**Background**

Guitarists raise the pitch of a song by clamping all six strings at one fret. They do it between songs, often on stage, with one hand on the instrument. Many clamps press with one fixed force, which buzzes on some guitars and pulls others out of tune. We want a one-handed guitar capo whose force the player can set.

**Goals**

- Fit steel-string necks 42 to 54 mm wide and 20 to 25 mm deep, with fretboard radii of 240 to 410 mm.
- Go on and come off with one hand, with no more than 50 N of finger effort at the strongest setting.
- Press with at least 40 N on a 22 mm deep neck, and adjust down to 20 N for light strings, without tools. The setting must hold.
- Carry one pick, 0.5 to 1.2 mm thick.
- Last 20,000 openings at the strongest setting.

**Constraints**

- Size when closed: at most 105 x 80 x 15 mm, for a case pocket.
- Mass: at most 50 g, so that it doesn't unbalance the neck.
- It must survive a 100 N squeeze, and 0.4 N m from fingers that force the adjustment against its end.
- Soft contact on strings and neck. It is used indoors and on stage, by sweaty hands.
- 150,000 a year, at a factory cost of about €3.
- The maker produces small metal and plastic accessories. Assembly is by hand with bench fixtures. Any part that is formed to shape may have only one cutting set-up afterwards.

## Design

Positions are in millimetres from the pivot: x toward the neck, y up toward the strings.

## What the neck and the hand ask for

1. **Clamping moment.** The middle of the strings lies about 33 mm from the pivot. A force of 40 N there needs 40 × 33 = 1,320 N mm.
2. **Opening.** A 25 mm neck must pass with its frets and strings, so I want over 27 mm between the pads.
3. **Abuse.** A 100 N squeeze at the end of a 70 mm lever is 7,000 N mm, over four times the working moment. It sizes the open stop and the pivot.

## Getting a settable force into one hand

4. **A sprung jaw.** A screw-down yoke is simple, but 5 mm of clearance on a 0.7 mm pitch takes seven turns each time. A jaw that opens with a squeeze and shuts itself meets the one-hand goal.
5. **A compression strut, not a torsion spring.** For 1,320 N mm a torsion spring needs about 2.2 mm wire (1,260 MPa in bending). Three turns take 6.6 mm. Beside a 7.5 mm spine and two 1.9 mm cheeks that makes 17.9 mm, over the 15 mm limit, and its preload is awkward to reset. A coil spring between jaw and foot fits in the open space and takes a nut in line with it.
6. **Level effort.** The strut acts 13.4 mm from the pivot when shut and 6.9 mm when open. The arm shrinks while the spring force grows, so the moment stays between about 1,090 and 1,400 N mm with the nut up. The strut's line never crosses the pivot, so the jaw can't lock open.

## Spring and adjustment

7. **Spring.** Music wire of 1.7 mm, 10.7 mm outside, 6.5 active coils: 81,500 × 1.7⁴ / (8 × 9³ × 6.5) = 18 N/mm. It is 26 mm long free and 25.5 mm fitted, so 9 N seats the strut. On a 22 mm neck it gives 61 N, and 61 × 10.5 / 33 = 19 N on the strings. With the nut 4 mm up it gives 133 N and about 42 N. Wire of 1.5 mm with the same outside, coils and lengths would reach only about 24 N.
8. **Spring stress.** The highest load is 167 N, at 16.7 mm. Stress is 8 × 167 × 9 / (π × 1.7³) = 780 MPa. The curvature factor of 1.29 raises it to about 1,000 MPa, 50% of the wire's strength, so the spring must be preset. The coils close at 14.5 mm with ground ends, or 16.2 mm if they are left unground.
9. **Screw and nut.** An M4 thread has a lead angle of 3.6 degrees, so friction should hold the setting. Above the thread a plain 3 mm pilot guides the upper collar and keeps the spring straight.
10. **End stops.** The nut stops on the screw's head below and on a crimped ring above. A torque of 0.4 N m gives about 0.4 / (0.2 × 0.004) = 500 N. That is 102 MPa in the 2.5 mm groove section and 231 MPa on the groove's flank, which cold-worked C10C should carry. The lower collar reaches 0.5 mm over the ring even with the nut down, so it can't catch there as the nut rises.

## Strut ends without pins

11. Pins at both ends would add two parts and two more drilled joints. Instead the strut stands on V edges in cast grooves, and the preload keeps them seated. The strut turns 33 degrees in the jaw and 7 degrees in the foot. The grooves allow 40 and 16.
12. A nub between the cheeks and two skirts beside the ear stop the strut from sliding out sideways.

## Frame and jaw

13. **Material.** The two castings hold roughly 10 cm³. In zinc they would weigh about 66 g and break the 50 g limit alone; aluminium A380 gives about 27 g. At 150,000 a year die casting also leaves only the pivot holes to cut, one set-up for each casting.
14. **Spine.** It is 7.5 mm thick and 5.5 mm deep at its waist. With 133 N acting 13 mm away, it sees about 53 MPa.
15. **Pivot.** The jaw forks round the spine on a bought 2.5 x 12 mm coiled pin, tight in the cheeks and free in the frame's 2.75 mm bore. The abuse squeeze puts about 0.8 kN on it: 111 MPa in double shear.
16. **Stops.** The jaw's web meets the spine when shut and lands on a lug at 26 degrees.

## Touching strings and neck

17. The string pad is a silicone sleeve stretched over the frame's bar. Its face has a 305 mm radius, and the silicone takes up the difference to other fretboards. The neck pad is a 1.5 mm EPDM strip, glued to the saddle.

## Holding a pick

18. The strut's cap has a slot beside a springy acetal finger 0.8 mm thick. Bumps near the mouth leave less than 0.5 mm, so the thinnest pick is gripped too.

## Making the pieces

- **Frame:** die cast, parted in its middle plane, with 1.5 degrees of draft each way; pivot reamed; painted.
- **Jaw:** die cast with a slide for the fork; both cheeks drilled in line; painted.
- **Pads:** pressed, the silicone one round a core that draws out of its mouth.
- **Cap and lower collar:** moulded acetal. **Upper collar:** moulded PA6-GF30, for the edge load.
- **Nut:** 6061-T6 bar, turned, knurled and tapped in one set-up; anodised.
- **Screw and stop ring:** cold formed in C10C and blackened; thread and groove are rolled.
- **Spring:** coiled, ends closed, preset, blackened.
- **Bought:** pivot pin, heavy duty, ISO 8748.

## Putting it together

1. Glue the neck pad to the jaw and push the string pad over the bar.
2. Run the nut down the screw, slide on the stop ring and crimp it.
3. Press the screw's head into the cap. Add lower collar, spring and upper collar.
4. Stand the strut on the ear.
5. Squeeze the spring 0.5 mm in a fixture, slide the jaw over it and drive in the pin.

## Check against the brief

| Target | Verdict |
|---|---|
| Neck depth 20 to 25 mm | Met: 27.6 mm at the saddle when open |
| Neck width 42 to 54 mm | To be tested at the top: on a 54 x 25 mm D-shaped neck the outer string lies at the pad's end bevel and may buzz. If it does, bar and pad must be longer, for which the 80 mm limit leaves room |
| Fretboard radius 240 to 410 mm | To be tested; the mismatch is about 0.3 mm over 50 mm |
| One hand, 50 N | To be tested: about 31 N at the trigger's tip, pulled straight toward the palm, but (9 + 72) × 13.4 / 22 = 49 N if the fingers pull that way from halfway up the trigger, 22 mm below the pivot, which leaves only 1 N for friction. With a nut 1 mm thicker and a spring 1 mm longer when free, that pull would be 99 × 13.4 / 22 = 60 N. A spring 0.5 mm too long would already make it 90 × 13.4 / 22 = 55 N, so the trigger must be reshaped to keep the fingers at least 26 mm below the pivot, where it is 46 N |
| 40 N on the strings | To be tested: about 42 N with the nut up, but only 39 N if the spring is 0.5 mm too short, so the springs must be sorted by load |
| Down to 20 N | To be tested: 61 × 10.5 / 33 = 19 N with the nut down on the head. A nut 1 mm thicker and a spring 1 mm longer when free would put 2 × 18 = 36 N more on the strut and stop at 31 N. Only 9 N seats the shut strut, and a spring 0.5 mm too short would lose all of that and 3 N on the strings, so both settings and the strut's hold in the grooves have to be tested. One 0.5 mm too long would stop at 70 × 10.5 / 33 = 22 N. Sorting must pass only springs that give 54 to 62 N where the drawn one gives 61 N |
| Setting holds, no tools | To be tested: the nut turns by hand and friction should hold it at a lead angle of 3.6 degrees, but vibration may loosen it |
| Pick 0.5 to 1.2 mm | To be tested. The thickest pick stresses the finger to an estimated 53 MPa, against a yield of about 65, and will relax it if left in for weeks, so the finger must be longer or thinner |
| 20,000 openings | To be tested; the spring's estimated life is over 55,000 |
| 105 x 80 x 15 mm | Met: about 93 x 70 x 13 mm |
| 50 g | Met by estimate: about 42 g. My own budget of 38 g is missed, because spine, jaw and screw are sized for the grip and the spring |
| 100 N squeeze | To be tested: an estimated 150 MPa at the lug's root, against a yield of about 160. This is the thinnest margin, too thin for an estimate, and the lug needs a deeper root before release |
| 0.4 N m on the adjustment | To be tested: ring, screw and nut carry it by calculation, but the screw's hexagon presses on its acetal seat with an estimated 50 MPa, against a yield of about 65 |
| Soft contact, sweaty hands | Pads fitted; lacquer and rust to be tested. Spring, screw, stop ring and pivot pin are only blackened, which won't keep sweat from rusting them: they need a zinc-flake coat, or stainless steel for all but the spring, which would be too soft in it |
| One cutting set-up, hand assembly | Met |
| €3 | Not costed: quotes for pieces and assembly are still needed. Pinless strut ends, cast grooves and a bought pin serve it |

The shut stop is metal on metal, so its paint will wear.

design.py (build123d, millimetres) builds the pieces and their assembly, and ends with product, the parts list, where each made piece names the folder of its shop programs. Its other words: bodies: what moves as one, the first standing still; joins: how the copies of a body hold; joints: a tree, each at 0 in the pose drawn; holds_by: the pair that keeps a setting, or hand, or load; stops: copies that meet at the end of a range; loops: pins that close a linkage; springs: their two ends; order: each copy with the way it comes from, and how far; show: about six seconds of the product at work; stands: false if it is held, hung or bolted down; set: formed after fitting; limbs: a latch, tab or flap that bends as part of its piece; yearly: how many are made in a year; spec: the ratings, loads, sizes and flows of such a product.

FILE: design.py
"""Trigger capo with an adjustable spring strut."""
from math import atan2, cos, degrees, pi, radians, sin, sqrt, tan

from build123d import *


# Frame, jaw and pads are drawn side-on in XY about the pivot; Z is their thickness.
PIVOT_HEIGHT = 66.8
OPEN = 26  # swing of the jaw in degrees
CAST_DRAFT, MOULD_DRAFT, INSIDE_R = 1.5, 0.7, 0.5

# Pivot: coiled spring pin 2.5 x 12 to ISO 8748, tight in the cheeks and free in the frame
PIN_D, PIN_L, PIN_WALL, PIN_CHAMFER = 2.5, 12, 0.6, 0.4
PIVOT_BORE = 2.75  # clears the pin even at its free size of 2.62 to 2.73, to which it springs open between the cheeks
HUB_D, HUB_T = 4.6, 7.8  # a boss on each side of the spine guides the cheeks

# Strut: the spring seats a V edge at each end in a groove, where it rocks
UPPER_V, STRUT_L, LEAN = Vector(13.1, -8.5), 45.5, 2
LOWER_V = UPPER_V - Vector(0, STRUT_L).rotate(Axis.Z, -LEAN)
UPPER_EDGE, UPPER_GROOVE = (0.7, 36), (0.73, 76)  # radius, angle; the tip is one broad round that bears the spring
LOWER_EDGE, LOWER_GROOVE = (1.2, 30), (1.23, 46)
GROOVE_TURN = 15  # leans the jaw's groove toward the side that the collar rocks to

# Frame
SPINE_T, BAR_T, EAR_T = 7.5, 4.5, 5
SPINE_EDGE, BAR_EDGE, EAR_EDGE = 1.1, 1, 0.5
WAIST = -15  # where back and front of the spine stand upright
BACK, FRONT = (-5.2, 71, 120), (0.3, 64, 145)  # x at the waist, radius above it, radius below it
HEAD, HEAD_R, KNEE_Y = (11.4, 26.1), 1.3, 16.3
FOOT_BACK, FOOT_FRONT, FOOT_R = -67.2, -66, 1.4
SWELL_R, BLEND_R = 3, 1.5  # swelling round the pivot
LUG = [(-4, -2), (-3, 0.8), (-0.5, -1.2), (3.6, 0), (6.4, 0), (6.4, -1.8)]  # open stop, from the tip of the open jaw's web
LUG_T, LUG_ROOT, LUG_ROOT_R, LUG_SUNK = 6.5, -4.8, 6.5, 0.05  # the lug's underside blends into the spine
BAR_UNDER, BAR_END, BAR_R = 19.3, 64.3, 1.2
RECESS, RECESS_W, RECESS_DEPTH, RECESS_DRAFT = [(31, 22.1), (48, 21.7)], 2.6, 1.5, 6  # in both sides of the bar
EAR_TOP, EAR_ROOT_R, EAR_HOLLOW = -52.9, 3, [(9.8, -59.9), (8.4, -68.5)]
EAR_NOSE, EAR_NOSE_R, EAR_SUNK = (14.5, -56.5), 0.7, 0.2
MARK_AT, MARK_D, MARK_DEPTH = (9.3, -55.8), 4.8, 0.2  # shallow round mark on the ear

# String pad
SLEEVE_T, SLEEVE_WALL, SLEEVE_STRETCH = 7, 1, 0.25
SLEEVE_CROWN, SLEEVE_CROWN_R = (17, 26.6), 300
STRING_FACE, FRETBOARD_R = (33, 16.9), 305  # mates with a fretboard of 12 inch radius
SLEEVE_END, SLEEVE_TIP_R, SLEEVE_EDGE, SLEEVE_CHAMFER = 65.3, 2.4, 2.2, 0.6
NOSE_Y, NOSE_ANGLE, HEEL_Y = 16.8, 35, 16.7  # bevels at both ends of the string face

# Jaw and neck pad
JAW_T, PAD_W = 12, 9
JAW_EDGE, ROOT_R, HORN_R, TRIGGER_R, THROAT_R = 0.7, 2, 0.9, 1.1, 5.3
ROOT = [(-1.5, -6), (-2.7, 0), (-0.2, 6.5)]
SADDLE, SADDLE_R, SADDLE_FROM, SADDLE_RISE, SADDLE_FLAT = Vector(27.2, 24.7), 25, 45, 15, 17.1
HORN = (50.7, 2.9)
TRIGGER_FRONT = [(44.7, -8.5), (48.4, -20), (61, -35.1)]
TRIGGER_BACK = [(59.4, -37.1), (46.9, -24), (38.6, -3.1)]
BELLY = [(14, -9), (6, -7.9)]
FORK_W, FORK_DRAFT, FORK_END = 8.2, 1.8, (25.5, -6.5)  # gap between the cheeks at the pivot
NARROW_W, NARROW_FROM, NARROW_TO = 5.4, 9.5, 12  # the cheeks thicken inward to carry the V groove
WEB, WEB_UNDER, WEB_FLAT, WEB_SLOPE, WEB_END = 2, 4, 7, 3, 24  # joins the cheeks under the saddle
GUARD_Y = -6.3  # the web turns down in front of the nub, and keeps the V edge in its groove
PAD_T, PAD_FROM, PAD_FLAT = 1.5, 43.5, 16.6

# Cap, drawn side-on about its V edge; the slot takes picks of 0.5 to 1.2
CAP_T, SKIRT_GAP, CAP_ROOF, CAP_WALL, HEAD_GRIP = 9, 5.4, 2.2, 1, 0.08
CAP_BACK, CAP_FRONT, CAP_TOP, CAP_BOTTOM = -3.7, 6.8, 7, -3.7
CAP_TOP_R, CAP_HEEL_R, CAP_SMALL_R = 1.6, 3.7, 0.4
SLOT_X, FINGER_X, SLOT_TOP, SLOT_R = 4.4, 6, 6.1, 0.75  # the finger is one thin leaf that bends along its whole length
FINGER_FLEX = 8  # degrees that the thickest pick bends the finger
BLOCK_BUMP = [(4.1, CAP_BOTTOM), (5.2, -1.4), (SLOT_X, -0.4)]
FINGER_BUMP = [(5.8, 2.4), (FINGER_X, 1.2), (5.4, -0.5), (FINGER_X, -1.8)]
FINGER_TOE = [(5.6, -2.8), (5.6, CAP_BOTTOM), (7.3, CAP_BOTTOM), (7.3, -2.9), (CAP_FRONT, -2)]

# Screw, drawn along Z from under its head: hexagon, thread M4 x 0.7 6g, plain pilot
SCREW_D, SCREW_PITCH, THREAD_L, SCREW_L, SCREW_TIP = 4, 0.7, 10.5, 35.5, 0.4
WIRE_D = 3.5  # the thread's blank, within the 6g pitch diameter of 3.43 to 3.52
PILOT_D, PILOT_FROM = 3, 11.5  # passes through the nut's thread and guides the upper collar
HEAD_AF, HEAD_D, HEAD_H, HEAD_CHAMFER = 5, 5.5, 3, 0.4  # across flats and across its blunt corners
GROOVE_D, GROOVE_L = 2.5, 1.4  # rolled into the pilot for the stop ring

# Stop ring, drawn along Z: its lower face is the nut's upper stop, and its neck is crimped into the screw's groove
RING_BORE, RING_WALL, RING_L, RING_NECK = 3.1, 0.8, 3, 0.7
NUT_TRAVEL = 4

# Nut, collars and spring, drawn along Z
NUT_D, NUT_H, NUT_FACE_D, NUT_CONE, NUT_CHAMFER = 12.7, 7.8, 6.5, 0.5, 0.6
NUT_SEAT_D = 9.5  # the upper face carries the lower collar under the spring's end coil
NUT_MOUTH, MOUTH_ANGLE = 4.7, 60  # countersink that clears the end of the screw's thread
KNURL_TEETH, KNURL_HELIX, KNURL_DEPTH = 32, 30, 0.3
COLLAR_D, FLANGE_H, GUIDE_D, SPIGOT_H, STEM_L = 11.5, 1, 6.8, 3.5, 12.5  # the spigot reaches over the stop ring at every setting
RIM_H, ROOF_PITCH, ROOF_R, NUB_D = 0.8, 20, 2, 5
NUB_H, LEAD_IN, GUIDE_R = 10, 0.5, 0.25
COLLAR_BORE, BORE_TOP, BORE_DRAFT, VENT_D = 3.15, 7, 0.5, 2.4  # slides on the screw's pilot
SPIGOT_BORE = 4.9  # passes over the stop ring
SPRING_D, SPRING_WIRE, SPRING_COILS, SPRING_FITTED = 10.7, 1.7, 6.5, 25.5
SPRING_FREE = 26

NUT_TOP = CAP_TOP + NUT_H
LOWER_SEAT = NUT_TOP + FLANGE_H
UPPER_SEAT = LOWER_SEAT + SPRING_FITTED
RING_AT = NUT_H + NUT_TRAVEL
GROOVE_AT = RING_AT + RING_L - GROOVE_L
NUT_TURN = 360 * NUT_TRAVEL / SCREW_PITCH
OPEN_STRUT = UPPER_V.rotate(Axis.Z, -OPEN) - LOWER_V
STROKE = STRUT_L - OPEN_STRUT.length
TILT = OPEN + LEAN - degrees(atan2(OPEN_STRUT.X, OPEN_STRUT.Y))
ON_FLOOR = (Align.CENTER, Align.CENTER, Align.MIN)


def bow(side, y):
    """The point at height y on the BACK or FRONT of the spine."""
    x, r = side[0], side[1 if y > WAIST else 2]
    return Vector(x + r - sqrt(r * r - (y - WAIST) ** 2), y)


def arch(crown, r, x):
    """The point at x on an arc of radius r whose highest point is crown."""
    return Vector(x, crown[1] - r + sqrt(r * r - (x - crown[0]) ** 2))


def polar(length, angle):
    return Vector(length, 0).rotate(Axis.Z, angle)


def round_off(sketch, radius, *corners):
    fillet([sketch.vertices().sort_by_distance(corner)[0] for corner in corners], radius)


def slab(outline, thickness, edge=0, taper=CAST_DRAFT):
    """A plate that is drafted both ways from its middle plane, with round edges."""
    with BuildPart() as plate:
        extrude(outline, thickness / 2, dir=(0, 0, 1))
        draft(plate.faces().filter_by(Axis.Z, reverse=True), Plane.XY, taper)
        if edge:
            fillet(plate.faces().sort_by(Axis.Z)[-1].edges(), edge)
        mirror(about=Plane.XY)
    return plate.part


def vee(radius, angle, depth):
    """A V that points up, rounded about the origin."""
    apex = radius / sin(radians(angle / 2))
    half = (apex + depth) * tan(radians(angle / 2))
    with BuildSketch() as shape:
        Polygon((0, apex), (-half, -depth), (half, -depth), align=None)
        round_off(shape, radius, (0, apex))
    return shape.sketch


def peg(d, start, end, flare, taper=MOULD_DRAFT):
    """A drafted peg along Z, d across at start; it widens toward end if flare is 1 and narrows if -1."""
    far = d / 2 + flare * abs(end - start) * tan(radians(taper))
    with BuildPart() as cone:
        with BuildSketch(Plane.XZ):
            Polygon((0, start), (d / 2, start), (far, end), (0, end), align=None)
        revolve()
    return cone.part


def spine():
    crest, knee = bow(BACK, HEAD[1]), bow(FRONT, KNEE_Y)
    heel, toe = bow(BACK, FOOT_BACK), bow(FRONT, FOOT_FRONT)
    with BuildSketch() as outline:
        with BuildLine():
            RadiusArc(bow(BACK, WAIST), crest, BACK[1])
            Polyline(crest, HEAD, knee)
            RadiusArc(bow(FRONT, WAIST), knee, FRONT[1])
            RadiusArc(toe, bow(FRONT, WAIST), FRONT[2])
            Line(toe, heel)
            RadiusArc(heel, bow(BACK, WAIST), BACK[2])
        make_face()
        Circle(SWELL_R)
        round_off(outline, HEAD_R, crest, HEAD)
        round_off(outline, FOOT_R, heel, toe)
        round_off(outline, BLEND_R, knee, bow(FRONT, SWELL_R / 2), bow(FRONT, -SWELL_R))
    return slab(outline.sketch, SPINE_T, SPINE_EDGE)


def lug():
    """The jaw's web comes down flat on its land."""
    web = Rot(Z=-OPEN) * Pos(bow(FRONT, WEB_UNDER)) * Rot(Z=-WEB_SLOPE)
    nose = [(web * Pos(corner)).position for corner in LUG]
    root, foot = (bow(FRONT, y) - Vector(LUG_SUNK, 0) for y in (LUG_ROOT, LUG_ROOT - LUG_ROOT_R))
    heel = foot - Vector(SWELL_R, 0)
    with BuildSketch() as outline:
        Polygon(heel, foot, root, *nose[::-1], align=None)
        round_off(outline, LUG_ROOT_R, root)
        round_off(outline, EAR_NOSE_R, heel, foot, *nose)
    return slab(outline.sketch, LUG_T, EAR_EDGE)


def bar(stretch=0):
    """The bar inside the string pad; with stretch, the pad's hollow."""
    r, under = SLEEVE_CROWN_R - SLEEVE_WALL - stretch, BAR_UNDER + stretch
    crown = (SLEEVE_CROWN[0], SLEEVE_CROWN[1] - SLEEVE_WALL - stretch)
    start, tip = arch(crown, r, bow(BACK, HEAD[1]).X), arch(crown, r, BAR_END)
    with BuildSketch() as outline:
        with BuildLine():
            RadiusArc(start, tip, r)
            Polyline(tip, (BAR_END, under), (bow(BACK, under).X + BAR_EDGE, under), start)
        make_face()
        fillet(outline.vertices(), BAR_R - stretch)
    return slab(outline.sketch, BAR_T - 2 * stretch, BAR_EDGE - stretch)


def bar_recesses():
    side = Plane.XY.offset(BAR_T / 2)
    with BuildPart() as recess:
        with BuildSketch(side):
            SlotCenterPoint(*RECESS, RECESS_W)
        extrude(amount=-RECESS_DEPTH)
        draft(recess.faces().filter_by(Axis.Z, reverse=True), side, -RECESS_DRAFT)
        fillet(recess.faces().sort_by(Axis.Z)[0].edges(), INSIDE_R)
        mirror(about=Plane.XY)
    return recess.part


def ear():
    root, rise = (bow(FRONT, y) - Vector(EAR_SUNK, 0) for y in (EAR_TOP, EAR_TOP + 2 * EAR_ROOT_R))
    inside, nose = [EAR_HOLLOW[1], rise - Vector(EAR_ROOT_R, 0), rise], [(EAR_NOSE[0], EAR_TOP), EAR_NOSE]
    with BuildSketch() as outline:
        with BuildLine():
            Polyline(*inside, root, *nose)
            ThreePointArc(EAR_NOSE, *EAR_HOLLOW)
        make_face()
        round_off(outline, EAR_ROOT_R, root)
        round_off(outline, EAR_NOSE_R, *inside, *nose)
    return slab(outline.sketch, EAR_T, EAR_EDGE)


def make_frame():
    groove = Pos(LOWER_V) * Rot(Z=180) * vee(*LOWER_GROOVE, CAP_ROOF)
    with BuildSketch() as hub:
        Circle(HUB_D / 2)
    with BuildPart() as frame:
        add([spine(), slab(hub.sketch, HUB_T), lug(), ear(), bar()])
        add(bar_recesses(), mode=Mode.SUBTRACT)
        extrude(groove, EAR_T, both=True, mode=Mode.SUBTRACT)
        with Locations((*MARK_AT, EAR_T / 2)):
            Cylinder(MARK_D / 2, 2 * MARK_DEPTH, mode=Mode.SUBTRACT)
        Hole(PIVOT_BORE / 2)
    return frame.part


def fork(reach=JAW_T):
    """The room between the cheeks. The end of the web meets the spine, and is the shut stop."""
    tip, top = bow(FRONT, WEB_UNDER), bow(FRONT, ROOT[2][1] + 1)
    bend, end = tip + polar(WEB_FLAT, -WEB_SLOPE), SADDLE + polar(SADDLE_R + WEB, 270 - WEB_END)
    guard, slope = (end.X, GUARD_Y), tan(radians(FORK_DRAFT))
    cheek = [(x, FORK_W / 2 - x * slope) for x in (-reach, NARROW_FROM)]
    cheek += [(x, NARROW_W / 2 - (x - NARROW_TO) * slope) for x in (NARROW_TO, FORK_END[0])]
    with BuildPart() as room:
        with BuildSketch() as outline:
            with BuildLine():
                Polyline(end, guard, FORK_END, (FORK_END[0], -JAW_T), (-reach, -JAW_T), (-reach, top.Y), top, tip, bend)
                RadiusArc(end, bend, SADDLE_R + WEB)
            make_face()
            round_off(outline, ROOT_R, end, bend)
            round_off(outline, INSIDE_R, tip, guard)
        extrude(amount=JAW_T / 2)
        with BuildSketch(Plane.XZ) as plan:
            Polygon((-reach, 0), (FORK_END[0], 0), *cheek[::-1], align=None)
            round_off(plan, ROOT_R, *cheek[1:3])
        extrude(amount=reach, both=True, mode=Mode.INTERSECT)
        walls = room.faces().filter_by(lambda face: abs(face.normal_at().Z) < 0.01)
        fillet([edge for edge in walls.edges() if edge.bounding_box().min.Z > INSIDE_R], INSIDE_R)
        mirror(about=Plane.XY)
    return room.part


def make_jaw():
    with BuildSketch() as outline:
        with BuildLine():
            saddle = CenterArc(SADDLE, SADDLE_R, 270 - SADDLE_FROM, SADDLE_FROM + SADDLE_RISE)
            horn = saddle @ 1 + polar(SADDLE_FLAT, SADDLE_RISE)
            Polyline(saddle @ 1, horn, HORN)
            front = ThreePointArc(TRIGGER_FRONT)
            TangentArc(front @ 0, HORN, tangent=-(front % 0))
            Line(TRIGGER_FRONT[2], TRIGGER_BACK[0])
            ThreePointArc(TRIGGER_BACK)
            Line(TRIGGER_BACK[2], BELLY[0])
            ThreePointArc(*BELLY, ROOT[0])
            ThreePointArc(ROOT)
            Line(ROOT[2], saddle @ 0)
        make_face()
        round_off(outline, ROOT_R, ROOT[0], ROOT[2], saddle @ 0, BELLY[0])
        round_off(outline, HORN_R, horn, HORN)
        round_off(outline, TRIGGER_R, TRIGGER_FRONT[2], TRIGGER_BACK[0])
        round_off(outline, THROAT_R, TRIGGER_BACK[2])
    groove = Pos(UPPER_V) * Rot(Z=GROOVE_TURN) * vee(*UPPER_GROOVE, ROOT_R)
    with BuildPart() as jaw:
        add(slab(outline.sketch, JAW_T, JAW_EDGE))
        add(fork(), mode=Mode.SUBTRACT)
        extrude(groove, JAW_T, both=True, mode=Mode.SUBTRACT)
        Hole(PIN_D / 2)
    return jaw.part


def sleeve_mouth():
    """The plane in which the string pad meets the head of the spine."""
    knee = bow(FRONT, KNEE_Y)
    return Plane(knee, z_dir=(Vector(HEAD) - knee).rotate(Axis.Z, -90))


def make_string_pad():
    knee = bow(FRONT, KNEE_Y)
    top, tip = (arch(SLEEVE_CROWN, SLEEVE_CROWN_R, x) for x in (knee.X, SLEEVE_END))
    start, end = (arch(STRING_FACE, FRETBOARD_R, x) for x in (knee.X, SLEEVE_END))
    with BuildPart() as sleeve:
        with BuildSketch() as outline:
            with BuildLine():
                RadiusArc(top, tip, SLEEVE_CROWN_R)
                Line(tip, end)
                RadiusArc(start, end, FRETBOARD_R)
                Line(start, top)
            make_face()
            round_off(outline, SLEEVE_TIP_R, tip)
        extrude(amount=SLEEVE_T / 2, both=True)
        rims = sleeve.edges().filter_by(Plane.XY)
        fillet([rim for rim in rims if rim.center().X > HEAD[0] and rim.center().Y > STRING_FACE[1]], SLEEVE_EDGE)
        chamfer(sleeve.faces().sort_by(Axis.Y)[0].edges().sort_by(SortBy.LENGTH)[-2:], SLEEVE_CHAMFER)
        split(bisect_by=Plane((SLEEVE_END, NOSE_Y), z_dir=polar(1, 90 + NOSE_ANGLE)))
        split(bisect_by=sleeve_mouth())
        split(bisect_by=Plane((knee.X, HEEL_Y), z_dir=polar(1, 45)))
        add(bar(SLEEVE_STRETCH), mode=Mode.SUBTRACT)
    return sleeve.part


def make_neck_pad():
    with BuildPart() as pad:
        with BuildSketch():
            with BuildLine():
                ends = []
                for r in (SADDLE_R, SADDLE_R - PAD_T):
                    arc = CenterArc(SADDLE, r, 270 - PAD_FROM, PAD_FROM + SADDLE_RISE)
                    flat = PolarLine(arc @ 1, PAD_FLAT, SADDLE_RISE)
                    ends.append((arc @ 0, flat @ 1))
                for pair in zip(*ends):
                    Line(pair)
            make_face()
        extrude(amount=PAD_W / 2, both=True)
    return pad.part


def ear_room(depth=CAP_T):
    """The room between the cap's skirts, with the V edge standing in it."""
    left, right = CAP_BACK - CAP_WALL, SLOT_X - CAP_WALL
    roof = Plane.XZ.offset(-CAP_ROOF)
    with BuildPart() as room:
        with BuildSketch(roof):
            with Locations(((left + right) / 2, 0)):
                Rectangle(right - left, SKIRT_GAP)
        extrude(amount=CAP_ROOF + depth)
        draft(room.faces().filter_by(Axis.Y, reverse=True), roof, -MOULD_DRAFT)
        extrude(Rot(Z=180) * vee(*LOWER_EDGE, CAP_ROOF), CAP_T, both=True, mode=Mode.SUBTRACT)
        corners = room.edges().group_by(Axis.Y)[-1] + room.edges().sort_by(SortBy.LENGTH)[-4:]
        fillet(corners, CAP_SMALL_R)
    return room.part


def head_seat(beyond=0):
    """The screw's hexagon is keyed in it, and bears on its floor."""
    with BuildPart() as seat:
        with BuildSketch(Plane.XZ.offset(HEAD_H - CAP_TOP)) as hexagon:
            RegularPolygon((HEAD_AF - HEAD_GRIP) / 2, 6, major_radius=False, rotation=30)
            fillet(hexagon.vertices(), CAP_SMALL_R)
        extrude(amount=-HEAD_H - beyond)
    return seat.part


def make_cap():
    shoulders, heel = [(CAP_FRONT, CAP_TOP), (CAP_BACK, CAP_TOP)], (CAP_BACK, CAP_BOTTOM)
    bridge, finger = [(SLOT_X, SLOT_TOP), (FINGER_X, SLOT_TOP)], FINGER_BUMP + FINGER_TOE
    with BuildSketch() as outline:
        Polygon(*shoulders, heel, *BLOCK_BUMP, *bridge, *finger, align=None)
        round_off(outline, CAP_TOP_R, *shoulders)
        round_off(outline, CAP_HEEL_R, heel)
        round_off(outline, SLOT_R, *bridge)
        round_off(outline, CAP_SMALL_R, *BLOCK_BUMP, *finger)
    with BuildPart() as cap:
        add(slab(outline.sketch, CAP_T, taper=MOULD_DRAFT))
        add([ear_room(), head_seat()], mode=Mode.SUBTRACT)
    return cap.part


def screw_profile(thread_d):
    """Radius and height from the middle of the head to the tip, before the hexagon is trimmed."""
    head, blank, thread, pilot = HEAD_D / 2, WIRE_D / 2, thread_d / 2, PILOT_D / 2
    return [(0, -HEAD_H), (head - HEAD_CHAMFER, -HEAD_H), (head, HEAD_CHAMFER - HEAD_H), (head, 0), (blank, 0),
            (blank, SCREW_PITCH), (thread, SCREW_PITCH), (thread, THREAD_L), (blank, THREAD_L), (pilot, PILOT_FROM),
            (pilot, SCREW_L - SCREW_TIP), (pilot - SCREW_TIP, SCREW_L), (0, SCREW_L)]


def make_screw():
    with BuildPart() as screw:
        with BuildSketch(Plane.XZ):
            Polygon(*screw_profile(SCREW_D), align=None)
        revolve()
        with BuildSketch():
            RegularPolygon(HEAD_AF / 2, 6, major_radius=False)
        extrude(amount=SCREW_L, both=True, mode=Mode.INTERSECT)
        with BuildSketch(Plane.XY.offset(GROOVE_AT)):
            Circle(SCREW_D / 2)
            Circle(GROOVE_D / 2, mode=Mode.SUBTRACT)
        extrude(amount=GROOVE_L, mode=Mode.SUBTRACT)
    return screw.part


def make_stop_ring():
    """As crimped: the wall keeps its thickness, and the neck's end bears on the groove's upper flank."""
    bore = [(RING_BORE / 2, 0), (RING_BORE / 2, RING_L - GROOVE_L), (GROOVE_D / 2, RING_L - RING_NECK), (GROOVE_D / 2, RING_L)]
    with BuildPart() as ring:
        with BuildSketch(Plane.XZ):
            Polygon(*[(r + RING_WALL, z) for r, z in bore], *bore[::-1], align=None)
        revolve()
    return ring.part


def nut_profile():
    """Radius and height round the nut's rim, from its lower face to its upper."""
    rim = [(NUT_D / 2 - NUT_CHAMFER, NUT_CONE), (NUT_D / 2, NUT_CONE + NUT_CHAMFER)]
    return [(NUT_FACE_D / 2, 0), *rim, *[(r, NUT_H - z) for r, z in reversed(rim)], (NUT_SEAT_D / 2, NUT_H)]

def make_nut():
    root, flank = NUT_D / 2 - KNURL_DEPTH, 2 * KNURL_DEPTH
    twist = 360 * NUT_H * tan(radians(KNURL_HELIX)) / (pi * NUT_D)
    with BuildSketch() as notch:
        Polygon((root, 0), (root + flank, -flank), (root + flank, flank), align=None)
    with BuildPart() as nut:
        with BuildSketch(Plane.XZ):
            Polygon((0, 0), *nut_profile(), (0, NUT_H), align=None)
        revolve()
        with Locations(-Plane.XY):
            CounterSinkHole(SCREW_D / 2, NUT_MOUTH / 2, counter_sink_angle=MOUTH_ANGLE)  # thread M4 6H
        for hand in (1, -1):  # diamond knurl
            groove = Solid.extrude_linear_with_rotation(notch.face(), (0, 0, 0), (0, 0, NUT_H), hand * twist)
            with PolarLocations(0, KNURL_TEETH):
                add(groove, mode=Mode.SUBTRACT)
    return nut.part


def make_lower_collar():
    top = FLANGE_H + SPIGOT_H
    with BuildPart() as collar:
        Cylinder(COLLAR_D / 2, FLANGE_H, align=ON_FLOOR)
        add(peg(GUIDE_D, FLANGE_H, top, -1))
        fillet(collar.faces().filter_by(Axis.Z).sort_by(Axis.Z)[1].inner_wires().edges(), GUIDE_R)
        chamfer(collar.faces().sort_by(Axis.Z)[-1].edges(), LEAD_IN)
        add(peg(SPIGOT_BORE, top, 0, 1), mode=Mode.SUBTRACT)
    return collar.part


def make_upper_collar():
    """Drawn from the spring's seat: flange with the V edge, nub between the cheeks, stem inside the coils."""
    height, pitch = STRUT_L - UPPER_SEAT, tan(radians(ROOF_PITCH))
    ridge = RIM_H + COLLAR_D / 2 * pitch
    edge = Pos(0, height) * vee(*UPPER_EDGE, height)
    with BuildPart() as collar:
        with BuildSketch(Plane.XZ) as roof:
            Polygon((-ridge / pitch, 0), (ridge / pitch, 0), (0, ridge), align=None)
            add(edge)
            round_off(roof, ROOF_R, (-ROOF_R, ridge), (ROOF_R, ridge))
        extrude(amount=COLLAR_D, both=True)
        add(peg(COLLAR_D, 0, NUB_H, -1), mode=Mode.INTERSECT)
        add(peg(NUB_D, 0, NUB_H, -1))
        fillet(collar.faces().sort_by(Axis.Z)[-1].edges(), LEAD_IN)
        add(peg(GUIDE_D, 0, -STEM_L, -1))
        fillet(collar.faces().filter_by(Axis.Z).sort_by(Axis.Z)[1].inner_wires().edges(), GUIDE_R)
        chamfer(collar.faces().sort_by(Axis.Z)[0].edges(), LEAD_IN)
        add(peg(COLLAR_BORE, BORE_TOP, -STEM_L, 1, BORE_DRAFT), mode=Mode.SUBTRACT)
        add(peg(VENT_D, BORE_TOP, NUB_H, 1), mode=Mode.SUBTRACT)
    return collar.part


def make_spring():
    with BuildPart() as spring:
        Cylinder(SPRING_D / 2, SPRING_FITTED, align=ON_FLOOR)
        Hole(SPRING_D / 2 - SPRING_WIRE)
    return spring.part


def make_pin():
    with BuildPart() as pin:
        Cylinder(PIN_D / 2, PIN_L)
        chamfer(pin.edges().filter_by(GeomType.CIRCLE), PIN_CHAMFER, PIN_WALL / 2)
        Hole(PIN_D / 2 - PIN_WALL)
    return pin.part


SIDE = Location((0, 0, PIVOT_HEIGHT), (90, 0, 0))
STRUT = Location((LOWER_V.X, 0, PIVOT_HEIGHT + LOWER_V.Y), (0, LEAN, 0))
UP, ACROSS = [sin(radians(LEAN)), 0, cos(radians(LEAN))], [0, 1, 0]
DOWN = [-v for v in UP]


def on_strut(height, aside=0):
    return list((STRUT * Pos(aside, 0, height)).position)


if __name__ == "__main__":
    assembly = Compound(children=[
        SIDE * make_frame(),  # Frame-1
        SIDE * make_string_pad(),  # String pad-1
        SIDE * make_jaw(),  # Jaw-1
        SIDE * make_neck_pad(),  # Neck pad-1
        SIDE * make_pin(),  # Pivot pin-1
        STRUT * Rot(X=90) * make_cap(),  # Cap-1
        STRUT * Pos(Z=CAP_TOP) * Rot(Z=90) * make_screw(),  # Screw-1
        STRUT * Pos(Z=CAP_TOP) * make_nut(),  # Adjusting nut-1
        STRUT * Pos(Z=CAP_TOP + RING_AT) * make_stop_ring(),  # Stop ring-1
        STRUT * Pos(Z=NUT_TOP) * make_lower_collar(),  # Lower collar-1
        STRUT * Pos(Z=LOWER_SEAT) * make_spring(),  # Spring-1
        STRUT * Pos(Z=UPPER_SEAT) * make_upper_collar(),  # Upper collar-1
    ])

product = {
    "name": "Trigger capo",
    "yearly": 150000,
    "stands": False,
    "pieces": {
        "Frame": {"folder": "frame", "material": "aluminium A380", "finish": "black paint"},
        "Jaw": {"folder": "jaw", "material": "aluminium A380", "finish": "black paint"},
        "String pad": {"folder": "string_pad", "material": "silicone", "finish": "black rubber"},
        "Neck pad": {"folder": "neck_pad", "material": "rubber EPDM", "finish": "black rubber"},
        "Cap": {"folder": "cap", "material": "acetal (POM)", "finish": "black plastic"},
        "Adjusting nut": {"folder": "nut", "material": "aluminium 6061-T6", "finish": "black anodised",
                          "threads": [{"male": False, "d": SCREW_D, "pitch": SCREW_PITCH, "from": [0, 0, 0], "to": [0, 0, NUT_H]}]},
        "Lower collar": {"folder": "lower_collar", "material": "acetal (POM)", "finish": "black plastic"},
        "Upper collar": {"folder": "upper_collar", "material": "PA6-GF30", "finish": "black plastic"},
        "Spring": {"folder": "spring", "material": "spring steel", "finish": "blackened steel"},
        "Screw": {"folder": "screw", "material": "cold-heading steel C10C", "finish": "blackened steel",
                  "threads": [{"male": True, "d": SCREW_D, "pitch": SCREW_PITCH, "from": [0, 0, SCREW_PITCH], "to": [0, 0, THREAD_L]}]},
        "Stop ring": {"folder": "stop_ring", "material": "cold-heading steel C10C", "finish": "blackened steel", "set": True},
        "Pivot pin": {"bought": "coiled spring pin 2.5 x 12, heavy duty, ISO 8748", "material": "spring steel",
                      "finish": "blackened steel", "grams": 0.3},
    },
    "bodies": {
        "frame": ["Frame-1", "String pad-1"],
        "jaw": ["Jaw-1", "Neck pad-1", "Pivot pin-1"],
        "collar": ["Upper collar-1", "Spring-1"],  # the spring only bears on the collar, and shortens between its seats
        "strut": ["Cap-1", "Screw-1", "Stop ring-1"],
        "nut": ["Adjusting nut-1", "Lower collar-1"],  # the collar rises with the nut, but slips on it and doesn't turn
    },
    "joins": [["String pad-1", "Frame-1", "press"], ["Neck pad-1", "Jaw-1", "glue"],
              ["Pivot pin-1", "Jaw-1", "press"], ["Screw-1", "Cap-1", "press"], ["Stop ring-1", "Screw-1", "crimp"]],
    "joints": [
        {"name": "squeeze", "type": "hinge", "on": "frame", "moves": "jaw", "at": [0, 0, PIVOT_HEIGHT], "axis": ACROSS, "range": [0, OPEN]},
        # tilt and the loop are open V seats that the spring keeps shut, not pins
        {"name": "tilt", "type": "hinge", "on": "jaw", "moves": "collar", "at": on_strut(STRUT_L), "axis": ACROSS, "range": [-TILT, 0]},
        {"name": "plunge", "type": "slide", "on": "collar", "moves": "strut", "at": on_strut(UPPER_SEAT), "axis": UP, "range": [0, STROKE]},
        {"name": "tension", "type": "screw", "on": "strut", "moves": "nut", "at": on_strut(CAP_TOP), "axis": UP,
         "pitch": SCREW_PITCH, "range": [0, NUT_TURN], "holds_by": ["Adjusting nut-1", "Screw-1"]},
    ],
    "loops": [{"between": ["strut", "frame"], "at": on_strut(0), "axis": ACROSS}],
    "stops": [{"joint": "squeeze", "at": 0, "between": ["Jaw-1", "Frame-1"]},
              {"joint": "squeeze", "at": OPEN, "between": ["Jaw-1", "Frame-1"]},
              {"joint": "tension", "at": 0, "between": ["Adjusting nut-1", "Screw-1"]},
              {"joint": "tension", "at": NUT_TURN, "between": ["Adjusting nut-1", "Stop ring-1"]}],
    # the finger and its bridge bend along their length, not about one line
    "limbs": [{"name": "pick finger", "of": "Cap-1", "box": [[BLOCK_BUMP[1][0], -CAP_T, -CAP_T], [CAP_T, SLOT_TOP, CAP_T]],
               "at": on_strut(SLOT_TOP, (FINGER_X + CAP_FRONT) / 2), "axis": [0, -1, 0], "range": [0, FINGER_FLEX]}],
    "springs": [{"copy": "Spring-1", "from": ["nut", on_strut(LOWER_SEAT)], "to": ["collar", on_strut(UPPER_SEAT)]}],
    "order": [
        {"put": ["Frame-1"]},
        {"put": ["String pad-1"], "from": [1, 0, 0], "travel": 60},
        {"group": "strut", "steps": [
            {"put": ["Adjusting nut-1"]},
            {"put": ["Screw-1"], "from": DOWN, "travel": 38},  # screwed right through the nut
            {"put": ["Stop ring-1"], "from": UP, "travel": 26},  # slid over the pilot, then crimped
            {"put": ["Cap-1"], "from": DOWN, "travel": 5},
            {"put": ["Lower collar-1"], "from": UP, "travel": 30},
            {"put": ["Spring-1"], "from": UP, "travel": 30},
            {"put": ["Upper collar-1"], "from": UP, "travel": 18}]},
        {"put": ["@strut"], "path": [[0, 0, 6], [20, 0, 0]]},
        {"group": "jaw", "steps": [{"put": ["Jaw-1"]}, {"put": ["Neck pad-1"], "from": [0, 0, 1], "travel": 10}]},
        # a fixture squeezes the spring to its fitted length until the pin is in
        {"put": ["@jaw"], "path": [[0.7, 0, 1.5], [70, 0, 0]]},
        {"put": ["Pivot pin-1"], "from": [0, -1, 0], "travel": 14},
    ],
    "show": [{"move": {"squeeze": OPEN}, "seconds": 1.2}, {"move": {"squeeze": 0}, "seconds": 0.8},
             {"move": {"tension": NUT_TURN}, "seconds": 2},
             {"move": {"squeeze": OPEN}, "seconds": 1.2}, {"move": {"squeeze": 0}, "seconds": 0.8}],
    # 100 N is a full grip on the trigger; opening takes about 31 N at its tip and 49 N halfway up; 0.4 N m is fingers turning the nut against a stop
    "spec": {"size": [70, 13, 93], "grams": 38,
             "loads": [{"joint": "squeeze", "newtons": 100}, {"joint": "tension", "newton_metres": 0.4}]},
}
